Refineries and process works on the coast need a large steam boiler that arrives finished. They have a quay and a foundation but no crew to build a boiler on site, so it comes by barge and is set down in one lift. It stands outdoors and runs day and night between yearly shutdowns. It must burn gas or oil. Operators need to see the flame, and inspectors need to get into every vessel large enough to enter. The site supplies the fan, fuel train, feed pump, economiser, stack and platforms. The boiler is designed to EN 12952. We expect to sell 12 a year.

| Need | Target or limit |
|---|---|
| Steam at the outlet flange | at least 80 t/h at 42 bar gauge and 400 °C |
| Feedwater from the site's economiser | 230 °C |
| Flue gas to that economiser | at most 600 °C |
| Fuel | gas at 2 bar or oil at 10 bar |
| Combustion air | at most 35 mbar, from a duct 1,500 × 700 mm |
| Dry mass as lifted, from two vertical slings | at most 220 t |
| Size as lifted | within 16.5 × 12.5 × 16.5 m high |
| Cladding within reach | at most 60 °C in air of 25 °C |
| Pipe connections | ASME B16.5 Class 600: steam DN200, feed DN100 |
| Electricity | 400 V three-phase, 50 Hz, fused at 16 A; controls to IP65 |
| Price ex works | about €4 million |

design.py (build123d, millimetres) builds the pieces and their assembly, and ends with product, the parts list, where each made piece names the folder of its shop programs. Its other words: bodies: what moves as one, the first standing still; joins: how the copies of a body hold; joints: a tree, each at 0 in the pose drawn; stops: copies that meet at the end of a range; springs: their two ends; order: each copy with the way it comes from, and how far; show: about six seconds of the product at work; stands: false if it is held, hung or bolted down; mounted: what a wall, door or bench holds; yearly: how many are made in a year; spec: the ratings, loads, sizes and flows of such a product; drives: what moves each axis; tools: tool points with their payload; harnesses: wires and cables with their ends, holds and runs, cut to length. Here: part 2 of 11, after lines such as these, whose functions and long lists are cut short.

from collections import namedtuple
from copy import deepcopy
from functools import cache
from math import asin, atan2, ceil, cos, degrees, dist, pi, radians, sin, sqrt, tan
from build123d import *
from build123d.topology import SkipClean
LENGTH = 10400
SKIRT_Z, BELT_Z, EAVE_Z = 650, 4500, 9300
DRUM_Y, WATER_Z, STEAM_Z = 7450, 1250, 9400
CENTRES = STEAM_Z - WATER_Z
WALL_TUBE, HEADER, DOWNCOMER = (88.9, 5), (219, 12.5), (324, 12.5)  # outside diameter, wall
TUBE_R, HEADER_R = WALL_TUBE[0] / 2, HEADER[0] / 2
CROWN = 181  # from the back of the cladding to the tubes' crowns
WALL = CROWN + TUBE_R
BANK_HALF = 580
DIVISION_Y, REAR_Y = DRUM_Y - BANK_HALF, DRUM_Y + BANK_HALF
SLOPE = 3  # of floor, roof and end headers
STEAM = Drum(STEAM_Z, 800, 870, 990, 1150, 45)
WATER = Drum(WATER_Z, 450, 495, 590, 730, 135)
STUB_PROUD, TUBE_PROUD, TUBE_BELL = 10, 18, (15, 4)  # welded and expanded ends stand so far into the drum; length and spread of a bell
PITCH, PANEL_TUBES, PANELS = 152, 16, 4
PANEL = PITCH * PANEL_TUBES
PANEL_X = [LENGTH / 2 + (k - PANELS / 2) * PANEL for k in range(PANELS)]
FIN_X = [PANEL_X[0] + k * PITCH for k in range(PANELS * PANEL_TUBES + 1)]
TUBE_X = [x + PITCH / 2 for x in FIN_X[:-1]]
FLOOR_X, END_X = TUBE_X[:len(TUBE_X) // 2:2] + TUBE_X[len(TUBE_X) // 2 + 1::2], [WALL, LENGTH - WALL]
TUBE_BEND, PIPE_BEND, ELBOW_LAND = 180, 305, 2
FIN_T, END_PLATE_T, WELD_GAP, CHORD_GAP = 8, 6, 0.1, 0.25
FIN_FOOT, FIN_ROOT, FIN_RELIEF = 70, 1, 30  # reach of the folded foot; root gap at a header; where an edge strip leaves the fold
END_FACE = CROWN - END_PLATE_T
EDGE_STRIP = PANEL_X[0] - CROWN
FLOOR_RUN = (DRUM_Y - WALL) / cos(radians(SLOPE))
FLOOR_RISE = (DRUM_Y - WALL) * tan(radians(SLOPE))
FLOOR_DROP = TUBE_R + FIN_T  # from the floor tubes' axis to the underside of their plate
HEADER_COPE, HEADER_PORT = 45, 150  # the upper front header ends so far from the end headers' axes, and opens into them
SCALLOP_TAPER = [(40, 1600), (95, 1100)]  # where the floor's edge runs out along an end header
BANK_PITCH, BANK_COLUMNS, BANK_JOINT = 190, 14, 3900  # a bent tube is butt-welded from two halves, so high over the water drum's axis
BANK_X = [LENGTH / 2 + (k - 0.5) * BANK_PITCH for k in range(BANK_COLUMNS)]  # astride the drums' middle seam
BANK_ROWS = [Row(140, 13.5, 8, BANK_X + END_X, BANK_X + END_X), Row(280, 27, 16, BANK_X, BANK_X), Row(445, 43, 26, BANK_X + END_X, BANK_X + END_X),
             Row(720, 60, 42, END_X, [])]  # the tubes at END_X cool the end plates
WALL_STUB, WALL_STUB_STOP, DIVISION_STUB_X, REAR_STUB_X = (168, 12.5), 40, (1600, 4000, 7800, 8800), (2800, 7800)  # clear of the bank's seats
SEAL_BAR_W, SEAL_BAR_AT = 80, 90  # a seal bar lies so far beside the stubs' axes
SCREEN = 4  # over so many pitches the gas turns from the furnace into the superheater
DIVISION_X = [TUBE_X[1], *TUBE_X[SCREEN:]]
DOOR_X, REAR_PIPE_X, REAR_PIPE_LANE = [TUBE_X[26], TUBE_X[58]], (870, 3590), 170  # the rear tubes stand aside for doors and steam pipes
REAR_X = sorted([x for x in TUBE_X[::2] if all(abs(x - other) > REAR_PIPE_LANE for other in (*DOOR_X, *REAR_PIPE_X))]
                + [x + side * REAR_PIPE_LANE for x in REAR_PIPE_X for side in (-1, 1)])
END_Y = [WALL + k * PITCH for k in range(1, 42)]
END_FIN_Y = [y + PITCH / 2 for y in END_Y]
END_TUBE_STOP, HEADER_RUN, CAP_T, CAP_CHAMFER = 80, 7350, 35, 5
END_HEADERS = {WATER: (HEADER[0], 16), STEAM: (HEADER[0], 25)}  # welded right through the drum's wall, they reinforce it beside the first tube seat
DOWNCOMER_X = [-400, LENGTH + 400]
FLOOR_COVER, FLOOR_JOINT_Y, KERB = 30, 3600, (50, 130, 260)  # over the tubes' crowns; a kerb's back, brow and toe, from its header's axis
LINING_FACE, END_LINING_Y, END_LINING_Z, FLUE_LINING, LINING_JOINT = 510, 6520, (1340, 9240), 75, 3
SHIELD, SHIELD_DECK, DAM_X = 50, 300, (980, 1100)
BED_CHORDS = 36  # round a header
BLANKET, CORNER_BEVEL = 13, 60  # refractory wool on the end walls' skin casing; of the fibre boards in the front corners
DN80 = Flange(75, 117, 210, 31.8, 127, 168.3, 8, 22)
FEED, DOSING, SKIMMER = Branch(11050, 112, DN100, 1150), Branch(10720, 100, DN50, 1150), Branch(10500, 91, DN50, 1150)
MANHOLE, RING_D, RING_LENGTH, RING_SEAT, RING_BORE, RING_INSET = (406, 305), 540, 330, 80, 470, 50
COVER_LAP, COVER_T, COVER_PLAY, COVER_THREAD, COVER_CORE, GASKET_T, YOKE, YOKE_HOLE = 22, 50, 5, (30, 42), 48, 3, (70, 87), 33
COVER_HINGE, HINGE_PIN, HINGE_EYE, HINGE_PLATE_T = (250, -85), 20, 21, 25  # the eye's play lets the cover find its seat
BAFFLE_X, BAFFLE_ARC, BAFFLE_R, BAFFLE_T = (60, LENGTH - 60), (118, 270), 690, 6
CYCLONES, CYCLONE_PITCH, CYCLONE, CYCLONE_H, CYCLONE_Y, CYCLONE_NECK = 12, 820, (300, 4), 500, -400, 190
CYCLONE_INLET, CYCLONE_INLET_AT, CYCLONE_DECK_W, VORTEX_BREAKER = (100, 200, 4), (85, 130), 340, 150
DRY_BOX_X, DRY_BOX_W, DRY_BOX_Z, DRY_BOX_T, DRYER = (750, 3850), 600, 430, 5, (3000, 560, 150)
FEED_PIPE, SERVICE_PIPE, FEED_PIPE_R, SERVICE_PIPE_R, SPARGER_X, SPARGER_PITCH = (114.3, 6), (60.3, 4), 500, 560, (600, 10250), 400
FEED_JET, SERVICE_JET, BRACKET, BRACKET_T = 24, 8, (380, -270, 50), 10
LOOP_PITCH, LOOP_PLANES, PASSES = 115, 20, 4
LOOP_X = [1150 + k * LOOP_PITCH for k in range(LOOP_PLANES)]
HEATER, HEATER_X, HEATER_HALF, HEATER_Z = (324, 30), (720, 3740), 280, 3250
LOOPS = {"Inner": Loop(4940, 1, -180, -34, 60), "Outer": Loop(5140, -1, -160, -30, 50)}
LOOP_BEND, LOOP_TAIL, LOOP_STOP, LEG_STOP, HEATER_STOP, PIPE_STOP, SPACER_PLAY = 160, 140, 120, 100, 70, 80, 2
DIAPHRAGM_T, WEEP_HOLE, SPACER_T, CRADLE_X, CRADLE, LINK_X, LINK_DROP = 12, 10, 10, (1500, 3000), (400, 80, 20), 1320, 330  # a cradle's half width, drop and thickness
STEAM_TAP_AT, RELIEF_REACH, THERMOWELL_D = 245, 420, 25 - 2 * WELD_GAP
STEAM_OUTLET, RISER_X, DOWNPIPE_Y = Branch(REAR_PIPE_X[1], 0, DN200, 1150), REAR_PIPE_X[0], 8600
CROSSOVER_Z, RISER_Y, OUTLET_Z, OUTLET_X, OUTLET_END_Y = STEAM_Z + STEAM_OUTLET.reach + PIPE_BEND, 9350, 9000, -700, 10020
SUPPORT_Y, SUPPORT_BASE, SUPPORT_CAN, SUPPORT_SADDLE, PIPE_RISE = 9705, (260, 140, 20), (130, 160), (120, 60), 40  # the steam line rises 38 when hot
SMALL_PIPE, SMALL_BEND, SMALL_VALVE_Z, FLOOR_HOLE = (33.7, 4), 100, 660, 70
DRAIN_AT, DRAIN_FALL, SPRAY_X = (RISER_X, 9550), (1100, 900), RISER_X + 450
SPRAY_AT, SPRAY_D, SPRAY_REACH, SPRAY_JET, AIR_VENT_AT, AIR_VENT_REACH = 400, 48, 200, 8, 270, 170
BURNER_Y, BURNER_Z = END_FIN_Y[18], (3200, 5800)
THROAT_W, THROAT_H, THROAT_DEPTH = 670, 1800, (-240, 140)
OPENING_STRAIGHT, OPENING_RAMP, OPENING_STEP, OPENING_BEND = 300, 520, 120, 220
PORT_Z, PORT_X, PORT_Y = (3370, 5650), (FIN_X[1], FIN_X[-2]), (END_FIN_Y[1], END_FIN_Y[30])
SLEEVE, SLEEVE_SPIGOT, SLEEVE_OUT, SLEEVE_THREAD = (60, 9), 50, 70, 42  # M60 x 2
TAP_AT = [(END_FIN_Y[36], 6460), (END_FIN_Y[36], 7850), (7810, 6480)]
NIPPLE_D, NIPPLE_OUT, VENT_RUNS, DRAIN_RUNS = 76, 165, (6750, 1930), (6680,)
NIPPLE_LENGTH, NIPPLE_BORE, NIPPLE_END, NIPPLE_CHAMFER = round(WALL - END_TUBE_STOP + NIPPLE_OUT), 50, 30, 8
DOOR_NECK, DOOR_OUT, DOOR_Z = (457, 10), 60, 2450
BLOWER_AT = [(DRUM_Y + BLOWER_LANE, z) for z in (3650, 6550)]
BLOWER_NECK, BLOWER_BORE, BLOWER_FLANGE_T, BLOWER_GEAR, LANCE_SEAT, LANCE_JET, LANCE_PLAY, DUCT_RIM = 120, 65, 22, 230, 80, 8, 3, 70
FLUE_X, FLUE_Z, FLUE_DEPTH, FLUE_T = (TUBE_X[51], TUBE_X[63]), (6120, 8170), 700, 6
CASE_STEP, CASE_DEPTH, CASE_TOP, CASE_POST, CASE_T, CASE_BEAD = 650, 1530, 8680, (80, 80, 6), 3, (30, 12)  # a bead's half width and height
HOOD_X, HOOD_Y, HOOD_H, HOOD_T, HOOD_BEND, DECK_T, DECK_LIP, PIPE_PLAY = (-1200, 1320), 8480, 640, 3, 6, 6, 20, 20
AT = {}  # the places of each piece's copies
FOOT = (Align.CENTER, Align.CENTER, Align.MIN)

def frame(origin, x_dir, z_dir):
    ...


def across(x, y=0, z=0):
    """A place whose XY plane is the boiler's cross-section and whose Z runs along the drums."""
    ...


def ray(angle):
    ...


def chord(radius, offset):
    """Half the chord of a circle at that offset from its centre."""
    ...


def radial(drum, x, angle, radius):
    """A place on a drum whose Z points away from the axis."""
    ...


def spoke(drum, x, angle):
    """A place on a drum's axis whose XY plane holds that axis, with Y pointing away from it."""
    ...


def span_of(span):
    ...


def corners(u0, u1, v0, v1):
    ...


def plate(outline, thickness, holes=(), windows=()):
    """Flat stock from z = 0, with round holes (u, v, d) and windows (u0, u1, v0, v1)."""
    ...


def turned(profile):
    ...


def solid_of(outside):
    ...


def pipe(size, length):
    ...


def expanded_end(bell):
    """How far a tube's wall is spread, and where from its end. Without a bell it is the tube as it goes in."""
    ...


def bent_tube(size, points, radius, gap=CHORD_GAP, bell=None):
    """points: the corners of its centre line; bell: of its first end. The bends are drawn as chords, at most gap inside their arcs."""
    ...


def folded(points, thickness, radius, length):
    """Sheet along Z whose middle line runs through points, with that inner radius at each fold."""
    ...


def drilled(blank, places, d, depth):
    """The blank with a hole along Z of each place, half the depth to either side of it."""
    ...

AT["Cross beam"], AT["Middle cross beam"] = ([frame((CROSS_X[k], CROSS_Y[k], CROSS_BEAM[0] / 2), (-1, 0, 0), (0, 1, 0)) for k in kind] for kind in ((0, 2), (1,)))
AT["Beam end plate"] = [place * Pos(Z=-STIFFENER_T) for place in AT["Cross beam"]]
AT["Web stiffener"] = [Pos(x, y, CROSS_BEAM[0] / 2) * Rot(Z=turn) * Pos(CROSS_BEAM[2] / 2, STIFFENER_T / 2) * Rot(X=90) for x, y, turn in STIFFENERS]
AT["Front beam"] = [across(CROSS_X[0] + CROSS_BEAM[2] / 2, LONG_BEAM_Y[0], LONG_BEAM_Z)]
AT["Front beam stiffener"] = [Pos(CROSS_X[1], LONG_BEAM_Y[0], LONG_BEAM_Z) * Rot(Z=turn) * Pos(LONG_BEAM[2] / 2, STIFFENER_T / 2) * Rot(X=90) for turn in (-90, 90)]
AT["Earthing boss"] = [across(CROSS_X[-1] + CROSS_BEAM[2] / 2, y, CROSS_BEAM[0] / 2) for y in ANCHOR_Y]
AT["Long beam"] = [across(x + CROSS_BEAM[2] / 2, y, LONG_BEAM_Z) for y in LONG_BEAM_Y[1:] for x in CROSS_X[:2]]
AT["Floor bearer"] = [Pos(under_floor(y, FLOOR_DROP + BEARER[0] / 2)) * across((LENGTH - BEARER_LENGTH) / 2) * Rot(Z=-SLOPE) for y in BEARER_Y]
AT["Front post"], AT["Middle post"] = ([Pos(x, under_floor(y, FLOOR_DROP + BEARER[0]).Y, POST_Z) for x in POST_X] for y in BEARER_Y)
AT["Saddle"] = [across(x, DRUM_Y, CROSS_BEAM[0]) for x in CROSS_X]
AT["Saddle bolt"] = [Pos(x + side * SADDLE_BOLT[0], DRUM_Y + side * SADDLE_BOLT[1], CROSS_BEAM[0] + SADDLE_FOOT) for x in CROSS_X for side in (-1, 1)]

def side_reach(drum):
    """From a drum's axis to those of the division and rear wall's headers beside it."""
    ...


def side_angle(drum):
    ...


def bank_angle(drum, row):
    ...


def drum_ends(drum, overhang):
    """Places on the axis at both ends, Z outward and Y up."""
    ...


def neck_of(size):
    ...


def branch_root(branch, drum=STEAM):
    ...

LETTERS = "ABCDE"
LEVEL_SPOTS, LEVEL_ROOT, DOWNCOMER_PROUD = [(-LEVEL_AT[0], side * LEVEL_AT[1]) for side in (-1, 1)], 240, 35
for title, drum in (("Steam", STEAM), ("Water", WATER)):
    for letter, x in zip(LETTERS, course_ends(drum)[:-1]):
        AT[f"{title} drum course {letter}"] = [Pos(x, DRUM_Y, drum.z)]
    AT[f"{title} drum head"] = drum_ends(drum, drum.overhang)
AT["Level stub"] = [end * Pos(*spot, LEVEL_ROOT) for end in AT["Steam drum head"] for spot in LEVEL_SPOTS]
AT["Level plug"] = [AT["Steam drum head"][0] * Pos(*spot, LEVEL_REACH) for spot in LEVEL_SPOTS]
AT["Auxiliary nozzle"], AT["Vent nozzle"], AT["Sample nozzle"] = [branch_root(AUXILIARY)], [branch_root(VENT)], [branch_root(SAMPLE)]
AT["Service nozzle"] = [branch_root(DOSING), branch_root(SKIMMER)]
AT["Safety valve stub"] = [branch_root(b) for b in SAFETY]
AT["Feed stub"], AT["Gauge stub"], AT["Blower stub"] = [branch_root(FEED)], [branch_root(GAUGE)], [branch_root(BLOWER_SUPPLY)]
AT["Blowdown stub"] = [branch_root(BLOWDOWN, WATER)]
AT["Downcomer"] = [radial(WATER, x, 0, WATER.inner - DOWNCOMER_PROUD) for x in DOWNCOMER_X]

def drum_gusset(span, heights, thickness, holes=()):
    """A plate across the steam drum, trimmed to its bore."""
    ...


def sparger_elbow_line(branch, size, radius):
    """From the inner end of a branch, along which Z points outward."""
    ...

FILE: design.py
def make_sparger_elbow(branch, size, radius):
    return bent_tube(*sparger_elbow_line(branch, size, radius), CHORD_GAP / 3)


def make_sparger(size, jet):
    jets = [Pos(-size[0] / 2, 0, z) * Rot(Y=90) for z in SPARGER_JETS]
    return drilled(pipe(size, span_of(SPARGER_X)), jets, jet, size[0] / 2)


def make_sparger_bracket(holed):
    """The one without holes closes the pipes' far ends."""
    holes = [(spot.Y, spot.Z, size[0] + 2 * WELD_GAP) for size, spot in SPARGERS]
    return drum_gusset((BRACKET[0], STEAM.outer), BRACKET[1:], BRACKET_T, holes * holed)


CYCLONE_X = [LENGTH / 2 + (k - (CYCLONES - 1) / 2) * CYCLONE_PITCH for k in range(CYCLONES)]
DRY_BOX_SIDE = [(DRY_BOX_W / 2, DRY_BOX_Z), (DRY_BOX_W / 2, chord(STEAM.inner, (DRY_BOX_W + DRY_BOX_T) / 2))]
DRY_BOX_FOLDS = ([(-y, z) for y, z in reversed(DRY_BOX_SIDE)] + DRY_BOX_SIDE, DRY_BOX_T, 1.5 * DRY_BOX_T, span_of(DRY_BOX_X))
DRYER_PORT = (DRYER[1] - 40, DRYER[0] - 40)
SPARGER_JETS = range(SPARGER_PITCH // 2, span_of(SPARGER_X), SPARGER_PITCH)
SPARGERS = [(FEED_PIPE, ray(FEED.angle) * FEED_PIPE_R), *[(SERVICE_PIPE, ray(branch.angle) * SERVICE_PIPE_R) for branch in (DOSING, SKIMMER)]]
AT["Belly plate"] = [Pos(x, DRUM_Y, STEAM_Z) for x in (BAFFLE_X[0], LENGTH / 2)]
AT["Apron plate"] = [Pos(BAFFLE_X[0], DRUM_Y - BAFFLE_R, STEAM_Z) * Rot(X=90)]
AT["Baffle lip"] = [spoke(STEAM, BAFFLE_X[0], BAFFLE_ARC[0])]
AT["Baffle end"] = [Pos(x, DRUM_Y, STEAM_Z) for x in (BAFFLE_X[0] - BAFFLE_T, BAFFLE_X[1])]
AT["Cyclone"] = [Pos(x, DRUM_Y + CYCLONE_Y, STEAM_Z) for x in CYCLONE_X]
AT["Cyclone inlet"] = [place * Rot(X=90) * Pos(*CYCLONE_INLET_AT) for place in AT["Cyclone"]]
AT["Cyclone deck"] = [AT["Cyclone"][0] * Pos(Z=CYCLONE_H / 2)]
AT["Vortex breaker"] = [across(x - BRACKET_T / 2, DRUM_Y, STEAM_Z - STEAM.inner + DOWNCOMER_PROUD) for x in DOWNCOMER_X]
AT["Dry box"] = [across(DRY_BOX_X[0], DRUM_Y, STEAM_Z)]
AT["Dry box end"] = [across(x, DRUM_Y, STEAM_Z) for x in (DRY_BOX_X[0] - DRY_BOX_T, DRY_BOX_X[1])]
AT["Steam dryer"] = [Pos(sum(DRY_BOX_X) / 2, DRUM_Y, STEAM_Z + DRY_BOX_Z + DRY_BOX_T / 2)]
AT["Feed elbow"], AT["Dosing elbow"], AT["Skimmer elbow"] = ([branch_root(branch)] for branch in (FEED, DOSING, SKIMMER))
AT["Feed sparger"], AT["Service sparger"] = ([Pos(spot) * across(SPARGER_X[0], DRUM_Y, STEAM_Z) for _, spot in kind] for kind in (SPARGERS[:1], SPARGERS[1:]))
AT["Sparger end plate"], AT["Sparger bracket"] = ([across(x - BRACKET_T, DRUM_Y, STEAM_Z)] for x in (SPARGER_X[0], sum(SPARGER_X) / 2))


# ---------------------------------------------------------------- Manholes

def make_manhole_ring():
    with BuildPart() as part:
        Cylinder(RING_D / 2, RING_LENGTH, align=FOOT)
        with Locations((0, 0, RING_SEAT)):
            Cylinder(RING_BORE / 2, RING_LENGTH, align=FOOT, mode=Mode.SUBTRACT)
        with BuildSketch():
            SlotOverall(*MANHOLE)
        extrude(amount=RING_SEAT, mode=Mode.SUBTRACT)
    return part.part


def make_manhole_gasket():
    """Drawn as bolt and drum pressure squeeze it, a quarter thinner than it is bought."""
    with BuildPart() as part:
        with BuildSketch():
            SlotOverall(*[size + 2 * COVER_LAP for size in MANHOLE])
            SlotOverall(*[size - COVER_PLAY for size in MANHOLE], mode=Mode.SUBTRACT)
        extrude(amount=GASKET_T)
    return part.part


def make_manhole_cover():
    """Drum pressure pushes it onto its gasket; a spigot centres both."""
    with BuildPart() as part:
        with BuildSketch():
            SlotOverall(*[size + 2 * COVER_LAP for size in MANHOLE])
        extrude(amount=-COVER_T)
        with BuildSketch():
            SlotOverall(*[size - COVER_PLAY for size in MANHOLE])
        extrude(amount=COVER_SPIGOT)
        with Locations((0, 0, COVER_SPIGOT)):
            Hole(COVER_THREAD[0] / 2, COVER_THREAD[1])  # M30
            Hole((COVER_THREAD[0] - 3.5) / 2, COVER_CORE)
    return part.part


def make_manhole_arm():
    reach, back = COVER_HINGE[0], -GASKET_T - COVER_T - COVER_HINGE[1]
    with BuildPart() as part:
        with BuildSketch():
            with Locations((-reach / 2, 0)):
                SlotCenterToCenter(reach, 44)
            Polygon(*corners(-reach, -reach / 2, 0, back), align=None)
            Circle(HINGE_EYE / 2, mode=Mode.SUBTRACT)
        extrude(amount=HINGE_PLATE_T)
    return part.part


def make_manhole_lug():
    with BuildPart() as part:
        with BuildSketch():
            Circle(20)
            Polygon(*corners(-16, 16, 0, -COVER_HINGE[1]), align=None)
            Circle(HINGE_PIN / 2, mode=Mode.SUBTRACT)
        extrude(amount=HINGE_PLATE_T)
    return part.part


def make_manhole_pin():
    return solid_of(HINGE_PIN_PROFILE)


def make_manhole_yoke():
    """It lies in the bore of the ring."""
    width, height = YOKE
    span = 2 * chord(RING_BORE / 2 - 0.05, width / 2)
    with BuildPart() as part:
        with BuildSketch(Plane.YZ):
            Polygon((-span / 2, 0), (span / 2, 0), (span / 2, height / 2), (width, height), (-width, height), (-span / 2, height / 2), align=None)
        extrude(amount=width / 2, both=True)
        Hole(YOKE_HOLE / 2)
    return part.part


COVER_SPIGOT, HINGE_PIN_R = 6, HINGE_PIN / 2 - 0.05
HINGE_PIN_PROFILE = [(16, -10), (16, -1), (HINGE_PIN_R, -1), (HINGE_PIN_R, 2 * HINGE_PLATE_T - 2), (HINGE_PIN_R - 1, 2 * HINGE_PLATE_T)]
MANHOLES = [end * Pos(Z=drum.inner / 2 - RING_INSET) for drum in (STEAM, WATER) for end in drum_ends(drum, drum.overhang)]
COVER_HINGES = [place * frame((COVER_HINGE[0], HINGE_PLATE_T, COVER_HINGE[1]), (1, 0, 0), (0, -1, 0)) for place in MANHOLES]
AT["Manhole ring"] = MANHOLES
AT["Manhole gasket"] = AT["Manhole cover"] = [place * Pos(Z=-GASKET_T) for place in MANHOLES]
AT["Manhole arm"] = AT["Manhole pin"] = COVER_HINGES
AT["Manhole lug"] = [place * Pos(Z=HINGE_PLATE_T) for place in COVER_HINGES]
AT["Manhole yoke"] = [place * Pos(Z=RING_SEAT) for place in MANHOLES]
AT["Manhole bolt"] = [place * Pos(Z=RING_SEAT + YOKE[1]) for place in MANHOLES]


# ---------------------------------------------------------------- Floor, front wall and roof; division and rear wall; bank

def hole_spots(places, aside=0):
    return [Vector(aside, 0, z) for z in places]


def header(size, start, end, holes):
    """A pipe along Z with rows of holes: their places along it, their way outward, the tubes' diameter and, unless they are radial, their offset along X."""
    with BuildPart() as part, SkipClean():
        with Locations((0, 0, start)):
            add(pipe(size, end - start))
        for places, way, d, *aside in holes:
            with Locations(*[Plane(spot, z_dir=way) for spot in hole_spots(places, *aside)]):
                Cylinder(d / 2 + WELD_GAP, size[0], align=FOOT, mode=Mode.SUBTRACT)
    return part.part


def hole_row(places, angle, d=WALL_TUBE[0], start=FIN_X[0]):
    """Holes in a header that lies along the drums from x = start."""
    return [x - start for x in places], Vector(ray(angle).Y, ray(angle).Z), d


def make_wall_header(name):
    return header(HEADER, 0, PANELS * PANEL, WALL_HEADERS[name][-1])


def make_upper_front_header():
    """Gathers the front wall, and feeds the roof. Its ends are coped to the end headers."""
    with BuildPart() as part, SkipClean():
        add(header(HEADER, END_X[0] + HEADER_COPE, END_X[1] - HEADER_COPE, UPPER_HEADER_HOLES), clean=False)
        with Locations(*HEADER_COPES):
            Cylinder(HEADER_R + WELD_GAP, 2 * HEADER[0], mode=Mode.SUBTRACT)
    return part.part


def drum_tube(length, first, last=None):
    """A straight tube, with the bell of its first and last end."""
    def wall(r):
        start = [(r + spread, along) for spread, along in expanded_end(first)]
        return start + [(r + spread, length - along) for spread, along in reversed(expanded_end(last))]
    return turned(wall(TUBE_R) + wall(TUBE_R - WALL_TUBE[1])[::-1])


def make_floor_tube(bell=TUBE_BELL):
    return drum_tube(FLOOR_RUN - END_TUBE_STOP - WATER.inner + TUBE_PROUD, bell)


def make_front_wall_tube():
    return pipe(WALL_TUBE, span_of(FRONT_Z) - 2 * END_TUBE_STOP)


def make_roof_tube(bell=TUBE_BELL):
    return drum_tube(FLOOR_RUN - END_TUBE_STOP - STEAM.inner + TUBE_PROUD, bell)


def make_side_wall_tube():
    return pipe(WALL_TUBE, span_of(SIDE_Z) - 2 * END_TUBE_STOP)


def make_wall_stub(drum):
    """Joins a header of the division or rear wall to its drum."""
    return pipe(WALL_STUB, round(side_reach(drum)) - WALL_STUB_STOP - drum.inner + STUB_PROUD)


def make_straight_bank_tube(bell=TUBE_BELL):
    return drum_tube(CENTRES - WATER.inner - STEAM.inner + 2 * TUBE_PROUD, bell, bell)


def bank_line(drum, row):
    """Leaves a drum along a radius, and turns upright to meet its other half."""
    way = ray(bank_angle(drum, row))
    return [way * (drum.inner - TUBE_PROUD), way * (row.offset / way.Y), Vector(0, row.offset, WATER_Z + BANK_JOINT - drum.z)]


def make_bank_tube(drum, number, bell=TUBE_BELL):
    return bent_tube(WALL_TUBE, bank_line(drum, BANK_ROWS[number]), TUBE_BEND, bell=bell)


LEVELS_OF = {"Lower": WATER, "Upper": STEAM}
FRONT_Z = (WATER_Z + FLOOR_RISE, STEAM_Z - FLOOR_RISE)  # of the headers' axes
SIDE_Z = [drum.z + ray(side_angle(drum)).Z * side_reach(drum) for drum in (WATER, STEAM)]
SIDE_WALLS = {"division": (-1, DIVISION_X, DIVISION_STUB_X), "rear": (1, REAR_X, REAR_STUB_X)}
WALL_HEADERS = {"Front header": (WALL, FRONT_Z[0], [hole_row(TUBE_X, 0), hole_row(FLOOR_X, 90 + SLOPE)])}  # y, z, holes
UPPER_HEADER_HOLES = [hole_row(TUBE_X, angle, start=0) for angle in (180, 90 - SLOPE)]
HEADER_COPES = [Pos(Z=x) * Rot(Z=SLOPE) * Rot(Y=90) * Rot(Z=90) for x in END_X]
for (level, drum), z, facing in zip(LEVELS_OF.items(), SIDE_Z, (0, 180)):
    for title, (side, tubes, stubs) in SIDE_WALLS.items():
        WALL_HEADERS[f"{level} {title} header"] = (DRUM_Y + side * BANK_HALF, z, [hole_row(tubes, facing), hole_row(stubs, side * side_angle(drum) + 180, WALL_STUB[0])])
    AT[f"{level} wall stub"] = [radial(drum, x, side * side_angle(drum), drum.inner - STUB_PROUD) for side, _, stubs in SIDE_WALLS.values() for x in stubs]
    for letter, row in zip(LETTERS, BANK_ROWS):
        AT[f"{level} bank tube {letter}"] = [Pos(x, DRUM_Y, drum.z) * Rot(Z=turn) for turn, places in ((180, row.front), (0, row.rear)) for x in places]
for name, (y, z, _) in WALL_HEADERS.items():
    AT[name] = [across(FIN_X[0], y, z)]
AT["Upper front header"] = [across(0, WALL, FRONT_Z[1])]
AT["Floor tube"] = [radial(WATER, x, SLOPE - 90, WATER.inner - TUBE_PROUD) for x in FLOOR_X]
AT["Roof tube"] = [radial(STEAM, x, -SLOPE - 90, STEAM.inner - TUBE_PROUD) for x in TUBE_X]
AT["Front wall tube"] = [Pos(x, WALL, FRONT_Z[0] + END_TUBE_STOP) for x in TUBE_X]
AT["Side wall tube"] = [Pos(x, DRUM_Y + side * BANK_HALF, SIDE_Z[0] + END_TUBE_STOP) for side, tubes, _ in SIDE_WALLS.values() for x in tubes]
AT["Straight bank tube"] = [radial(WATER, x, 0, WATER.inner - TUBE_PROUD) for x in BANK_X]


# ---------------------------------------------------------------- Membranes
# The fin bars of a panel are cut as one comb, joined by a folded foot that lies on the header

# Measured along the wall from the panel's start, and up from the header's crown. tabs and windows: u0, u1, v0, v1; holes: u, v, d
Comb = namedtuple("Comb", "folds tubes tabs holes windows")


def comb(number, height, tubes, way=1, skip=0, edge=None, holes=(), windows=()):
    """way: the side of its foot; skip: pitches left off; edge: how far a strip to the end plate passes the headers' caps below and above."""
    start, width = PANEL_X[number] + skip * PITCH, PANEL - skip * PITCH
    tabs = [(-EDGE_STRIP, 0, FIN_RELIEF, height), (-EDGE_STRIP, -CAP_T - FIN_ROOT, -edge[0], height + edge[1])] if edge and number in (0, PANELS - 1) else []
    return Comb(([(FIN_T / 2, way * FIN_FOOT), (FIN_T / 2, 0), (height, 0)], FIN_T, 1.5 * FIN_T, width), [x - start for x in tubes if 0 < x - start < width],
                [(width - b, width - a, low, high) for a, b, low, high in tabs] if number else tabs,
                [(x - start, v, d) for x, v, d in holes if -d < x - start < width + d],
                [(a - start, b - start, low, high) for a, b, low, high in windows if 0 < a - start < width])


def front_comb(number):
    ports = [(x, z - FRONT_Z[0] - HEADER_R, SLEEVE_SPIGOT + 2 * WELD_GAP) for x in PORT_X for z in PORT_Z]
    return comb(number, span_of(FRONT_Z) - HEADER[0] - FIN_ROOT, TUBE_X, edge=(HEADER_R + FLOOR_DROP, 0), holes=ports)


def rear_comb(number):
    foot, margin = SIDE_Z[0] + HEADER_R, TUBE_R + 15
    flue = [(a + margin, b - margin, *[z - foot for z in FLUE_MOUTH[2:]]) for a, b in zip(REAR_X, REAR_X[1:]) if FLUE_X[0] < a and b < FLUE_X[1]]
    return comb(number, SIDE_HEIGHT, REAR_X, -1, edge=(HEADER[0], HEADER[0] + CAP_T), holes=[(x, z - foot, d) for x, z, d in REAR_HOLES], windows=flue)


def make_membrane(name):
    folds, tubes, tabs, holes, windows = COMBS[name]
    with BuildPart() as part:
        with Locations(across(0)):
            add(folded(*folds))
        for tab in tabs:
            with BuildSketch():
                Polygon(*corners(*tab), align=None)
            extrude(amount=FIN_T / 2, both=True)
        with BuildSketch():
            with Locations(*[(u, 0) for u in tubes]):
                Rectangle(WALL_TUBE[0] + 2 * WELD_GAP, 2 * CENTRES)
            for u, v, d in holes:
                with Locations((u, v)):
                    Circle(d / 2)
            for window in windows:
                Polygon(*corners(*window), align=None)
        extrude(amount=TUBE_R + FIN_ROOT, both=True, mode=Mode.SUBTRACT)
    return part.part


def make_floor_plate():
    """The gas-tight casing under the floor tubes and their castable."""
    return plate(corners(0, PANEL, chord(WATER.outer, TUBE_R), FLOOR_EDGE), FIN_T)


def make_seal_bar(length):
    """Closes the gap between a wall's header and its drum."""
    with BuildPart() as part:
        Box(SEAL_BAR_W, FIN_T, length)
    return part.part


def upright(x, y, header_height):
    return frame((x, y, header_height + HEADER_R), (1, 0, 0), (0, -1, 0))


def seal_way(drum, side):
    """Square to the stubs, and away from the bank."""
    return ray(side * (side_angle(drum) + (90 if drum is WATER else -90)))


FLOOR_EDGE, SIDE_HEIGHT = FLOOR_RUN - chord(HEADER_R, TUBE_R), span_of(SIDE_Z) - HEADER[0] - FIN_ROOT
DOOR_BORE = DOOR_NECK[0] - 2 * DOOR_NECK[1]
REAR_HOLES = [(x, DOOR_Z, DOOR_BORE) for x in DOOR_X] + [(x, HEATER_Z, HEADER[0] + 2 * WELD_GAP) for x in REAR_PIPE_X]
FLUE_MOUTH = [edge + side * FLUE_LINING for span in (FLUE_X, FLUE_Z) for edge, side in zip(span, (1, -1))]
COMBS = {"Roof membrane": comb(0, FLOOR_RUN - HEADER_R - STEAM.outer, TUBE_X), "Front membrane": front_comb(1), "Left corner membrane": front_comb(0),
         "Right corner membrane": front_comb(PANELS - 1), "Division membrane": comb(1, SIDE_HEIGHT, TUBE_X), "Screen membrane": comb(0, SIDE_HEIGHT, TUBE_X, skip=SCREEN)}
AT["Floor plate"] = [spoke(WATER, x, SLOPE - 90) * Pos(Z=TUBE_R) for x in PANEL_X]
AT["Roof membrane"] = [Pos(x, WALL, FRONT_Z[1]) * Rot(X=SLOPE) * Pos(Y=HEADER_R) for x in PANEL_X]
AT["Front membrane"] = [upright(x, WALL, FRONT_Z[0]) for x in PANEL_X[1:-1]]
AT["Left corner membrane"], AT["Right corner membrane"] = ([upright(x, WALL, FRONT_Z[0])] for x in (PANEL_X[0], PANEL_X[-1]))
AT["Division membrane"], AT["Screen membrane"] = ([upright(x, DIVISION_Y, SIDE_Z[0]) for x in places] for places in (PANEL_X[1:], [FIN_X[SCREEN]]))
for number, letter in enumerate(LETTERS[:PANELS]):
    COMBS[f"Rear membrane {letter}"] = rear_comb(number)
    AT[f"Rear membrane {letter}"] = [upright(PANEL_X[number], REAR_Y, SIDE_Z[0])]
for title, (side, *_) in SIDE_WALLS.items():
    AT[f"{title.capitalize()} seal bar"] = [
        Pos(seal_way(drum, side) * (SEAL_BAR_AT + FIN_T / 2)) * radial(drum, LENGTH / 2, side * side_angle(drum), chord(drum.outer, SEAL_BAR_AT) + SEAL_BAR_W / 2) * Rot(Y=90)
        for drum in (WATER, STEAM)]


# ---------------------------------------------------------------- End walls

def header_z(y):
    """The height of a lower end header's axis; the upper one runs parallel, a drum distance above."""
    return WATER_Z - (DRUM_Y - y) * tan(radians(SLOPE))


def end_header_holes(drum, side):
    way, runs = (-1, VENT_RUNS) if drum is STEAM else (1, DRAIN_RUNS)
    return [([(DRUM_Y - y) / cos(radians(SLOPE)) for y in END_Y], ray(90 + SLOPE) * way, WALL_TUBE[0]), (runs, Vector(side, 0, 0), NIPPLE_D),
            *[([FLOOR_RUN], Vector(-side, 0, 0), HEADER_PORT)] * (drum is STEAM)]


def make_end_header(drum, side):
    """Along Z from the drum's axis, with Y up. side: -1 at the left end, 1 at the right."""
    return header(END_HEADERS[drum], drum.inner - 2 * STUB_PROUD, HEADER_RUN, end_header_holes(drum, side))


def make_header_cap(size):
    r = size[0] / 2
    return solid_of([(r, 0), (r, CAP_T - CAP_CHAMFER), (r - CAP_CHAMFER, CAP_T)])


def make_header_nipple():
    """Blind for shipment; the site cuts it open for its drain or vent line."""
    with BuildPart() as part:
        Cylinder(NIPPLE_D / 2, NIPPLE_LENGTH, align=FOOT)
        chamfer(part.edges().sort_by(Axis.Z)[-1], NIPPLE_CHAMFER)
        Cylinder(NIPPLE_BORE / 2, NIPPLE_LENGTH - NIPPLE_END, align=FOOT, mode=Mode.SUBTRACT)
    return part.part


def make_end_wall_tube():
    return pipe(WALL_TUBE, CENTRES - 2 * END_TUBE_STOP)


def opening_path(rank, z0, z1, burner_z):
    """A tube steps aside round a throat: rank 0, next to the burner's axis, outward; rank 1 into the furnace."""
    aside = sqrt(((2 - rank) * PITCH) ** 2 + OPENING_STEP ** 2)
    middle, ramp = burner_z - header_z(BURNER_Y), OPENING_STRAIGHT + OPENING_RAMP
    return [(0, 0, z0), (0, 0, middle - ramp), (aside, 0, middle - OPENING_STRAIGHT), (aside, 0, middle + OPENING_STRAIGHT), (0, 0, middle + ramp), (0, 0, z1)]


def opening_line(rank, level):
    ends = [END_TUBE_STOP, BELT_Z - header_z(BURNER_Y), CENTRES - END_TUBE_STOP]
    return opening_path(rank, *ends[level:level + 2], BURNER_Z[level])


def make_opening_tube(rank, level):
    return bent_tube(WALL_TUBE, opening_line(rank, level), OPENING_BEND)


def opening_places(rank):
    step = OPENING_STEP * (1 - 2 * rank)
    return [Pos(LENGTH - WALL, y, header_z(y)) * Rot(Z=degrees(atan2(side * (2 - rank) * PITCH, step)))
            for side in (-1, 1) for y in [BURNER_Y + side * (rank + 0.5) * PITCH]]


def make_scallop_bar():
    """Closes the floor round the tubes of an end wall."""
    inner, cap, front = PANEL_X[0] - WALL, PANEL_X[0] - WALL - CAP_T - 1, FLOOR_RUN - FIN_T
    with BuildPart() as part:
        with BuildSketch():
            Polygon((-TUBE_R, SCALLOP_TAPER[0][1]), *SCALLOP_TAPER, (inner, SCALLOP_TAPER[1][1]), (inner, FLOOR_EDGE - 1), (cap, FLOOR_EDGE - 1),
                    (cap, front), (-TUBE_R, front), align=None)
            with Locations(*[(-TUBE_R, (DRUM_Y - y - SCALLOP_DROP * sin(radians(SLOPE))) / cos(radians(SLOPE))) for y in END_Y]):
                SlotCenterToCenter(2 * TUBE_R - 0.8, WALL_TUBE[0] + 1, mode=Mode.SUBTRACT)
        extrude(amount=FIN_T / 2, both=True)
    return part.part


def end_openings(side):
    """Holes (y, z, d) and windows through the end plates."""
    if side < 0:
        return [(y, z, SLEEVE_SPIGOT + 2 * WELD_GAP) for y, z in [(y, z) for y in PORT_Y for z in PORT_Z] + TAP_AT], []
    holes = [(y, z, BLOWER_BORE) for y, z in BLOWER_AT]
    return holes, [(BURNER_Y - THROAT_W / 2, BURNER_Y + THROAT_W / 2, z - THROAT_H / 2, z + THROAT_H / 2) for z in BURNER_Z]


def make_end_plate(side, number):
    """The gas-tight skin casing of an end wall, cooled by the tubes on whose backs it is welded."""
    lift = chord(HEADER_R, WALL - CROWN) / cos(radians(SLOPE)) + WELD_GAP
    y0, y1 = END_PLATE_Y[number:number + 2]
    outline = [(y1, header_z(y1) + CENTRES - lift), (y0, header_z(y0) + CENTRES - lift), (y0, header_z(y0) + lift), (y1, header_z(y1) + lift)]
    if y1 == DRUM_Y:
        back = REAR_Y + 20
        outline += [(back, WATER_Z + lift), (back, STEAM_Z - lift)]
    holes, windows = end_openings(side)
    holes += [(DRUM_Y, drum.z, 2 * (drum.outer + WELD_GAP)) for drum in (WATER, STEAM)]
    with BuildPart() as part:
        with Locations((-y0, -WATER_Z)):
            add(plate(outline, END_PLATE_T, holes, windows))
    return part.part


SCALLOP_DROP = FLOOR_DROP - FIN_T / 2
END_PLATE_Y = [WALL - 20, BURNER_Y, END_FIN_Y[37], DRUM_Y]
ENDS = {"Left": (-1, WALL), "Right": (1, LENGTH - WALL)}
STRAIGHT_END_Y = {"Left": END_Y, "Right": [y for y in END_Y if abs(y - BURNER_Y) > 2 * PITCH]}
for title, (side, x) in ENDS.items():
    AT[f"{title} lower header"], AT[f"{title} upper header"] = ([radial(drum, x, -90 - SLOPE, 0)] for drum in (WATER, STEAM))
    for letter, y in zip(LETTERS, END_PLATE_Y[:-1]):
        AT[f"{title} end plate {letter}"] = [across(END_FACE if side < 0 else LENGTH - CROWN, y, WATER_Z)]
AT["Header cap"] = [radial(drum, x, -90 - SLOPE, HEADER_RUN) for _, x in ENDS.values() for drum in (WATER, STEAM)]
AT["Header cap"] += [across(x, y, z) * Rot(Y=flip) for y, z, _ in WALL_HEADERS.values() for x, flip in ((FIN_X[0], 180), (FIN_X[-1], 0))]
AT["Header nipple"] = [radial(drum, x + side * END_TUBE_STOP, -90 - SLOPE, run) * Rot(Y=side * 90)
                       for side, x in ENDS.values() for drum, runs in ((WATER, DRAIN_RUNS), (STEAM, VENT_RUNS)) for run in runs]
AT["End wall tube"] = [Pos(x, y, header_z(y) + END_TUBE_STOP) for title, (_, x) in ENDS.items() for y in STRAIGHT_END_Y[title]]
AT["Lower inner opening tube"] = AT["Upper inner opening tube"] = opening_places(0)
AT["Lower outer opening tube"] = AT["Upper outer opening tube"] = opening_places(1)
AT["Scallop bar"] = [spoke(WATER, x, SLOPE - 90) * Pos(Z=SCALLOP_DROP) * Rot(Y=90 + side * 90) for side, x in ENDS.values()]


# ---------------------------------------------------------------- Superheater

def loop_line(title):
    """An upright hairpin from one header to the other: a bent length, butt-welded to a straight leg."""
    height, side, offset, lean, leg = LOOPS[title]
    centre = Vector(0, side * HEATER_HALF, 0)
    top = [(0, centre.Y + offset, height), (0, leg - centre.Y, height), (0, leg - centre.Y, height - LOOP_BEND - LOOP_TAIL)]
    return [centre + ray(lean) * LOOP_STOP, centre + ray(lean) * (offset / ray(lean).Y), *top]


def make_loop_bend(title):
    return bent_tube(WALL_TUBE, loop_line(title), LOOP_BEND)

def make_loop_leg(title):
    return pipe(WALL_TUBE, LOOPS[title].height - LOOP_BEND - LOOP_TAIL - LEG_STOP)


def heater_holes(half):
    """Every other plane of loops is turned round, so that the legs stand staggered in the gas."""
    rows = [hole_row(*row, HEATER_X[0]) for row in [([LINK_X], 180, SMALL_PIPE[0]), *[(REAR_PIPE_X, 90, HEADER[0])] * half]]
    for loop in LOOPS.values():
        for places, turn in ((LOOP_X[::2], 1), (LOOP_X[1::2], -1)):
            if turn * loop.side == 2 * half - 1:
                rows.append(hole_row(places, turn * loop.lean, start=HEATER_X[0]))
            else:
                rows.append((*hole_row(places, 0, start=HEATER_X[0]), turn * loop.leg))
    return rows


def make_superheater_header(half):
    return header(HEATER, 0, span_of(HEATER_X), heater_holes(half))


def make_diaphragm():
    """Parts a header, so that the steam crosses the gas four times, ten loops at a time; it drains through the weep hole."""
    r = HEATER[0] / 2 - HEATER[1] - WELD_GAP
    with BuildPart() as part:
        Cylinder(r, DIAPHRAGM_T)
        with Locations((0, 2 * WEEP_HOLE - r)):
            Hole(WEEP_HOLE / 2)
    return part.part


def make_header_cradle():
    """Stands on the water drum; both headers lie in it, and grow along it."""
    (half, drop, thickness), rise = CRADLE, HEATER_Z - WATER_Z
    return plate([(-HEATER_HALF, 0), (HEATER_HALF, 0), (half, rise - drop), (-half, rise - drop)], thickness,
                 [(0, 0, 2 * WATER.outer), *[(side * HEATER_HALF, rise, HEATER[0]) for side in (-1, 1)]])


def make_loop_spacer():
    """Welded under the crowns of the outer loops, which cool it; the inner loops lie loose in its notches."""
    inner, outer = LOOPS.values()
    aside = abs(inner.offset + inner.leg) / 2 - SPACER_T / 2
    foot = ceil(inner.height - outer.height - LOOP_BEND + chord(LOOP_BEND + TUBE_R, aside) - TUBE_R)
    notches = [(x - LOOP_X[0], v, WALL_TUBE[0] + 2 * play) for x in LOOP_X for v, play in ((0, WELD_GAP), (foot, SPACER_PLAY))]
    return plate(corners(-LOOP_PITCH, LOOP_PLANES * LOOP_PITCH, foot, 0), SPACER_T, notches)


def make_drain_link():
    """Drains the front header into the rear one."""
    return bent_tube(SMALL_PIPE, LINK_LINE, SMALL_BEND)


def make_steam_elbow():
    """A long-radius butt-welding elbow, ASME B16.9; its legs point along X and Y from their crossing."""
    return bent_tube(HEADER, [(PIPE_BEND, 0, 0), (0, 0, 0), (0, PIPE_BEND, 0)], PIPE_BEND - ELBOW_LAND)


def make_steam_pipe(name):
    start, end = STEAM_PIPES[name]
    return header(HEADER, 0, round((end - start).length), STEAM_TAPS.get(name, []))


def make_pipe_support():
    """Over the casing's corner post, it carries the steam valve cold and hot. Case and plunger are drawn as one."""
    rise = OUTLET_Z - CASE_TOP - DECK_T
    with BuildPart() as part:
        Box(*SUPPORT_BASE, align=FOOT)
        Cylinder(SUPPORT_CAN[0] / 2, SUPPORT_CAN[1], align=FOOT)
        with Locations((0, 0, SUPPORT_CAN[1])):
            Box(*SUPPORT_SADDLE, rise - SUPPORT_CAN[1], align=FOOT)
        with Locations((0, 0, rise)):
            Cylinder(HEADER_R, SUPPORT_CAN[0], rotation=(90, 0, 0), mode=Mode.SUBTRACT)
    return part.part


def make_relief_stub():
    """Carries the superheater's safety valve, which lifts first and so keeps steam in the loops."""
    return pipe(neck_of(DN80), RELIEF_REACH - PIPE_STOP)


def make_air_vent_stub():
    """At the highest point of the steam path."""
    return pipe(SMALL_PIPE, AIR_VENT_REACH - PIPE_STOP)


def make_drain_pipe():
    """Falls from the outlet pipe to a valve under the casing floor, which keeps steam moving in the loops at start-up."""
    return bent_tube(SMALL_PIPE, DRAIN_LINE, SMALL_BEND)


def make_spray_pipe():
    """Brings the water that trims the steam's temperature."""
    return bent_tube(SMALL_PIPE, SPRAY_LINE, SMALL_BEND)


def make_spray_nozzle():
    """Its jet lies on the riser's axis and points downstream."""
    r, bore = SPRAY_D / 2, SMALL_PIPE[0] / 2 - SMALL_PIPE[1]
    blank = turned([(0, -r), (r, -r), (r, SPRAY_REACH - r), (SMALL_PIPE[0] / 2, SPRAY_REACH), (bore, SPRAY_REACH), (bore, -bore), (0, -bore)])
    return drilled(blank, [Pos(-r) * Rot(Y=90)], SPRAY_JET, SPRAY_D)


def steam_tap(name, reach):
    """A place so far out on the branch of a steam pipe, Z outward."""
    [([along], way, _)] = STEAM_TAPS[name]
    return AT[name][0] * frame(Vector(0, 0, along) + way * reach, (0, 0, -1), way)


def lay_pipeline(names, points):
    """Straight lengths between the points, and an elbow at each corner."""
    points = [Vector(spot) for spot in points]
    ways = [(b - a).normalized() for a, b in zip(points, points[1:])]
    for k, (name, way) in enumerate(zip(names, ways)):
        STEAM_PIPES[name] = (points[k] + way * PIPE_BEND * (k > 0), points[k + 1] - way * PIPE_BEND * (name != names[-1]))
        AT[name] = [Plane(STEAM_PIPES[name][0], z_dir=way).location]
    AT["Steam elbow"] += [frame(corner, -a, b.cross(a)) for corner, a, b in zip(points[1:], ways, ways[1:])]


DRAIN_LINE = [(0, y - DRAIN_AT[1], z - SMALL_VALVE_Z) for y, z in (
    (DOWNPIPE_Y, HEATER_Z - HEADER_R + HEADER[1]), (DOWNPIPE_Y, DRAIN_FALL[0]), (DRAIN_AT[1], DRAIN_FALL[1]), (DRAIN_AT[1], SMALL_VALVE_Z))]
LINK_LINE = [(0, side * HEATER_HALF, z) for side in (-1, 1) for z in (-LINK_DROP, HEATER[1] - HEATER[0] / 2)[::side]]
SPRAY_RISE, HEATER_MOUTH = HEATER_Z + PIPE_BEND + SPRAY_AT - SMALL_VALVE_Z, DRUM_Y + HEATER_HALF + HEATER_STOP
SPRAY_LINE = [(0, 0, 0), (0, 0, SPRAY_RISE), (RISER_X + SPRAY_REACH - SPRAY_X, 0, SPRAY_RISE)]
for title, loop in LOOPS.items():
    AT[f"{title} loop bend"] = [Pos(x, DRUM_Y, HEATER_Z) * Rot(Z=180 * k) for k in (0, 1) for x in LOOP_X[k::2]]
    AT[f"{title} loop leg"] = [place * Pos(0, loop.leg - loop.side * HEATER_HALF, LEG_STOP) for place in AT[f"{title} loop bend"]]
AT["Front superheater header"], AT["Rear superheater header"] = ([across(HEATER_X[0], DRUM_Y + side * HEATER_HALF, HEATER_Z)] for side in (-1, 1))
AT["Superheater cap"] = [across(x, DRUM_Y + side * HEATER_HALF, HEATER_Z) * Rot(Y=flip) for x, flip in zip(HEATER_X, (180, 0)) for side in (-1, 1)]
AT["Diaphragm"] = [across(LOOP_X[k * LOOP_PLANES // PASSES] - LOOP_PITCH / 2, DRUM_Y - (-1) ** k * HEATER_HALF, HEATER_Z) for k in range(1, PASSES)]
AT["Header cradle"] = [across(x - CRADLE[2] / 2, DRUM_Y, WATER_Z) for x in CRADLE_X]
AT["Loop spacer"] = [Pos(LOOP_X[0], DRUM_Y + SPACER_T / 2, HEATER_Z + LOOPS["Outer"].height) * Rot(X=90)]
AT["Drain link"] = [Pos(LINK_X, DRUM_Y, HEATER_Z)]
STEAM_TAPS = {"Main steam pipe": [([STEAM_TAP_AT], Vector(-1, 0, 0), DN80.neck)], "Valve pipe": [([STEAM_TAP_AT], Vector(0, 1, 0), THERMOWELL_D)],
              "Steam riser": [([SPRAY_AT], Vector(1, 0, 0), SPRAY_D)], "Crossover pipe": [([AIR_VENT_AT], Vector(1, 0, 0), SMALL_PIPE[0])],
              "Header outlet pipe": [([DOWNPIPE_Y - HEATER_MOUTH], Vector(-1, 0, 0), SMALL_PIPE[0])]}
STEAM_PIPES, AT["Steam elbow"] = {}, []
lay_pipeline(["Steam stub", "Crossover pipe", "Saturated steam pipe", "Header inlet pipe"],
             [branch_root(STEAM_OUTLET).position,
              *[(STEAM_OUTLET.x, y, z) for y, z in ((DRUM_Y, CROSSOVER_Z), (DOWNPIPE_Y, CROSSOVER_Z), (DOWNPIPE_Y, HEATER_Z), (HEATER_MOUTH, HEATER_Z))]])
lay_pipeline(["Header outlet pipe", "Steam riser", "Main steam pipe", "Valve pipe"],
             [(RISER_X, HEATER_MOUTH, HEATER_Z), (RISER_X, RISER_Y, HEATER_Z), (RISER_X, RISER_Y, OUTLET_Z), (OUTLET_X, RISER_Y, OUTLET_Z),
              (OUTLET_X, OUTLET_END_Y, OUTLET_Z)])
AT["Pipe support"] = [Pos(OUTLET_X, SUPPORT_Y, CASE_TOP + DECK_T)]
AT["Relief stub"], AT["Air vent stub"] = [steam_tap("Main steam pipe", PIPE_STOP)], [steam_tap("Crossover pipe", PIPE_STOP)]
AT["Drain pipe"], AT["Spray pipe"], AT["Spray nozzle"] = [Pos(*DRAIN_AT, SMALL_VALVE_Z)], [Pos(SPRAY_X, RISER_Y, SMALL_VALVE_Z)], [steam_tap("Steam riser", 0)]


# ---------------------------------------------------------------- Castable linings
# They are cast in place, in bays with expansion joints between them. The studs that key them to the steel are left out

def over_floor(y, lift):
    return y, WATER_Z + (DRUM_Y - y) * tan(radians(SLOPE)) + lift / cos(radians(SLOPE))


def make_floor_lining(number):
    """Buries the floor tubes, and rises in a kerb that keeps the flame off a wall's lower header."""
    start, (y, z, way) = BAY_X[number % 2], ((WALL, FRONT_Z[0], 1), (DIVISION_Y, SIDE_Z[0], -1))[number // 2]
    joint, (back, brow, toe) = FLOOR_JOINT_Y - way * LINING_JOINT, (y + way * reach for reach in KERB)
    outline = [over_floor(joint, -TUBE_R), over_floor(back, -TUBE_R), (back, z + HEADER_R), (brow, z + HEADER_R),
               *[over_floor(edge, TUBE_R + FLOOR_COVER) for edge in (toe, joint)]]
    with BuildPart() as part:
        with BuildSketch():
            Polygon(*outline[::-way], align=None)
            with Locations((y, z)):
                RegularPolygon(HEADER_R + WELD_GAP, BED_CHORDS, major_radius=False, mode=Mode.SUBTRACT)
        extrude(amount=BAY)
        with BuildSketch(Plane(across(start).inverse() * radial(WATER, 0, SLOPE - 90, 0))):
            with Locations(*[(x, 0) for x in FLOOR_X if 0 < x - start < BAY]), Locations((0, -TUBE_R)):
                SlotCenterToCenter(2 * TUBE_R, WALL_TUBE[0] + 2 * WELD_GAP, rotation=90)
        extrude(amount=FLOOR_RUN, mode=Mode.SUBTRACT)
    return part.part


def make_rear_lining(number):
    """Covers the rear wall's wide fins and its tubes; the upper lift is cast on the lower."""
    start, foot = BAY_X[number % 2], REAR_BAY_Z[number // 2] + HEADER_R
    left, right, low, high = FLUE_MOUTH
    with BuildPart() as part:
        with Locations((0, 0, FIN_T / 2)):
            add(plate(corners(0, BAY, 0, SIDE_HEIGHT / 2), BANK_HALF - LINING_FACE - FIN_T / 2,
                      [(x - start, z - foot, d) for x, z, d in REAR_HOLES], [(left - start, right - start, low - foot, high - foot)]))
        with Locations(*[(x - start, 0) for x in REAR_X if 0 < x - start < BAY]):
            Cylinder(TUBE_R + WELD_GAP, 2 * SIDE_HEIGHT, rotation=(90, 0, 0), mode=Mode.SUBTRACT)
    return part.part


def make_end_lining(side, drum):
    """Covers an end plate and its tubes, from the last end wall tube to the rear wall. The beds of the tubes are drawn square."""
    level, thickness, bed = drum is STEAM, EDGE_STRIP - FIN_ROOT, WALL_TUBE[0] + FIN_ROOT
    edge, cap, joint = END_LINING_Z[level] - drum.z, SIDE_Z[level] - drum.z, WATER_Z + BANK_JOINT + (2 * level - 1) * LINING_JOINT - drum.z
    front, back = END_LINING_Y - DRUM_Y, BANK_HALF - FIN_T / 2
    outline = [(front, edge), (0, edge), (back, cap), (back, joint), (front, joint)]
    holes = [(0, 0, 2 * (drum.outer + WELD_GAP)), *[(y - DRUM_Y, z - drum.z, d) for y, z, d in end_openings(side)[0]]]
    with BuildPart() as part:
        with Locations((0, 0, -thickness * (side > 0))):
            add(plate(outline[::1 - 2 * level], thickness, holes))
        with Locations((0, 0, -bed)):
            for row in BANK_ROWS:
                for way in [way for way, places in ((-1, row.front), (1, row.rear)) if WALL in places]:
                    add(folded([(way * spot.Y, spot.Z) for spot in bank_line(drum, row)], bed, TUBE_BEND - bed / 2, 2 * bed), mode=Mode.SUBTRACT)
        with Locations(*[(way * BANK_HALF, cap, -side * EDGE_STRIP) for way in (-1, 1)]):
            Cylinder(HEADER_R + FIN_ROOT, 2 * (CAP_T + FIN_ROOT), mode=Mode.SUBTRACT)
    return part.part


def make_corner_lining():
    """Fills a front corner of the furnace, shut in behind the first tubes of its two walls. The stack of boards is one piece."""
    return plate(CORNER_SECTION, span_of(CORNER_Z))


def make_wall_packing(side):
    """Refractory wool, tucked in behind an end wall's tubes, keeps the flame off the skin casing and the floor's edge. Its strips are one piece."""
    front, back, lift, inward, (holes, windows) = END_Y[0], END_LINING_Y, HEADER_R / cos(radians(SLOPE)), (0, 0, -side), end_openings(side)
    crossing = DRUM_Y - (HEADER_R + TUBE_R) / 2 / sin(radians(SLOPE))  # of the floor and the lower header's crown
    sill = [over_floor(front, -TUBE_R), over_floor(crossing, -TUBE_R), (back, header_z(back) + lift)]
    with BuildPart() as part:
        with BuildSketch():
            Polygon(*sill, *[(y, header_z(y) + CENTRES - lift) for y in (back, front)], align=None)
            for y, z, d in holes:
                with Locations((y, z)):
                    Circle(d / 2, mode=Mode.SUBTRACT)
            for window in windows:
                Polygon(*corners(*window), align=None, mode=Mode.SUBTRACT)
        extrude(amount=BLANKET, dir=inward)
        with BuildSketch():
            Polygon(*sill, *[(y, z + 2 * BLANKET) for y, z in reversed(sill)], align=None)
        extrude(amount=EDGE_STRIP - FIN_ROOT, dir=inward)
        with BuildSketch():
            Polygon(over_floor(FIN_BACK, -TUBE_R), sill[0], (front, CORNER_Z[0]), (FIN_BACK, CORNER_Z[0]), align=None)
        extrude(amount=EDGE_STRIP - CAP_T - FIN_ROOT, dir=inward)
        with BuildSketch(Plane.ZX), Locations(*[(-side * TUBE_R, y) for y in END_Y]):
            Circle(TUBE_R + WELD_GAP)
        extrude(amount=STEAM_Z, mode=Mode.SUBTRACT)
        if windows:
            with Locations(*[Pos(BURNER_Y, z, END_PLATE_T) * Rot(Z=turn) for z in BURNER_Z for turn in (0, 180)]):
                add(throat_packing())
    return part.part


def make_header_shield():
    """Sheathes the superheater's headers; its deck and dam keep the gas from passing under the loops."""
    front, start, length = TUBE_R + FIN_ROOT - BANK_HALF, -CAP_T - SHIELD, span_of(HEATER_X)
    low, drum = SIDE_Z[0] - HEATER_Z, WATER_Z - HEATER_Z
    with BuildPart() as part:
        with BuildSketch(Plane.XY.offset(start)):
            Polygon(*corners(front, LINING_FACE, -SHIELD_DECK / 2, SHIELD_DECK / 2), align=None)
            with GridLocations(2 * HEATER_HALF, 0, 2, 1):
                RegularPolygon(HEATER[0] / 2 + SHIELD, 8, major_radius=False, rotation=22.5)
        extrude(amount=length - 2 * start)
        with Locations((0, 0, DAM_X[0] - HEATER_X[0])):
            add(plate([(front, 0), (front, low), (0, drum), (LINING_FACE, low), (LINING_FACE, 0)], span_of(DAM_X),
                      [(0, drum, 2 * (WATER.outer + WELD_GAP)), *[(side * BANK_HALF, low, HEADER[0] + 2 * FIN_ROOT) for side in (-1, 1)]]))
        with BuildSketch(Plane.XY.offset(length / 2)), GridLocations(2 * HEATER_HALF, 0, 2, 1):
            RegularPolygon(HEATER[0] / 2 + WELD_GAP, BED_CHORDS, major_radius=False)
        extrude(amount=length / 2 + CAP_T + LINING_JOINT, both=True, mode=Mode.SUBTRACT)
        for half, side in enumerate((-1, 1)):
            for places, way, d, *aside in heater_holes(half):
                with Locations((side * HEATER_HALF, 0)), Locations(*[Plane(spot, z_dir=way) for spot in hole_spots(places, *aside)]):
                    Cylinder(d / 2 + FIN_ROOT, HEATER_HALF, align=FOOT, mode=Mode.SUBTRACT)
        with Locations(*[(0, FIN_ROOT - CRADLE[1], x - HEATER_X[0]) for x in CRADLE_X]):
            Box(2 * (CRADLE[0] + SHIELD), HEATER[0], CRADLE[2] + 2 * LINING_JOINT, align=(Align.CENTER, Align.MAX, Align.CENTER), mode=Mode.SUBTRACT)
    return part.part


def make_flue_lining():
    with BuildPart() as part:
        with Locations((-FLUE_X[0], -FLUE_Z[0], -FIN_T / 2 - FLUE_DEPTH)):
            add(plate(corners(*FLUE_X, *FLUE_Z), FLUE_DEPTH, windows=[FLUE_MOUTH]))
        with Locations(*[(x - FLUE_X[0], 0) for x in REAR_X if x > FLUE_X[0]]):
            Cylinder(TUBE_R + WELD_GAP, 2 * SIDE_HEIGHT, rotation=(90, 0, 0), mode=Mode.SUBTRACT)
    return part.part


BAY, BAY_X, REAR_BAY_Z = 2 * PANEL - LINING_JOINT, (FIN_X[0], LENGTH / 2 + LINING_JOINT), (SIDE_Z[0], SIDE_Z[0] + SIDE_HEIGHT / 2)
for number, letter in enumerate(LETTERS[:4]):
    AT[f"Floor lining {letter}"], AT[f"Rear lining {letter}"] = [across(BAY_X[number % 2])], [upright(BAY_X[number % 2], REAR_Y, REAR_BAY_Z[number // 2])]
for title, (side, x) in ENDS.items():
    for level, drum in LEVELS_OF.items():
        AT[f"{title} {level.lower()} lining"] = [across(x + side * TUBE_R, DRUM_Y, drum.z)]
    AT[f"{title} wall packing"] = [across(x + side * TUBE_R)]
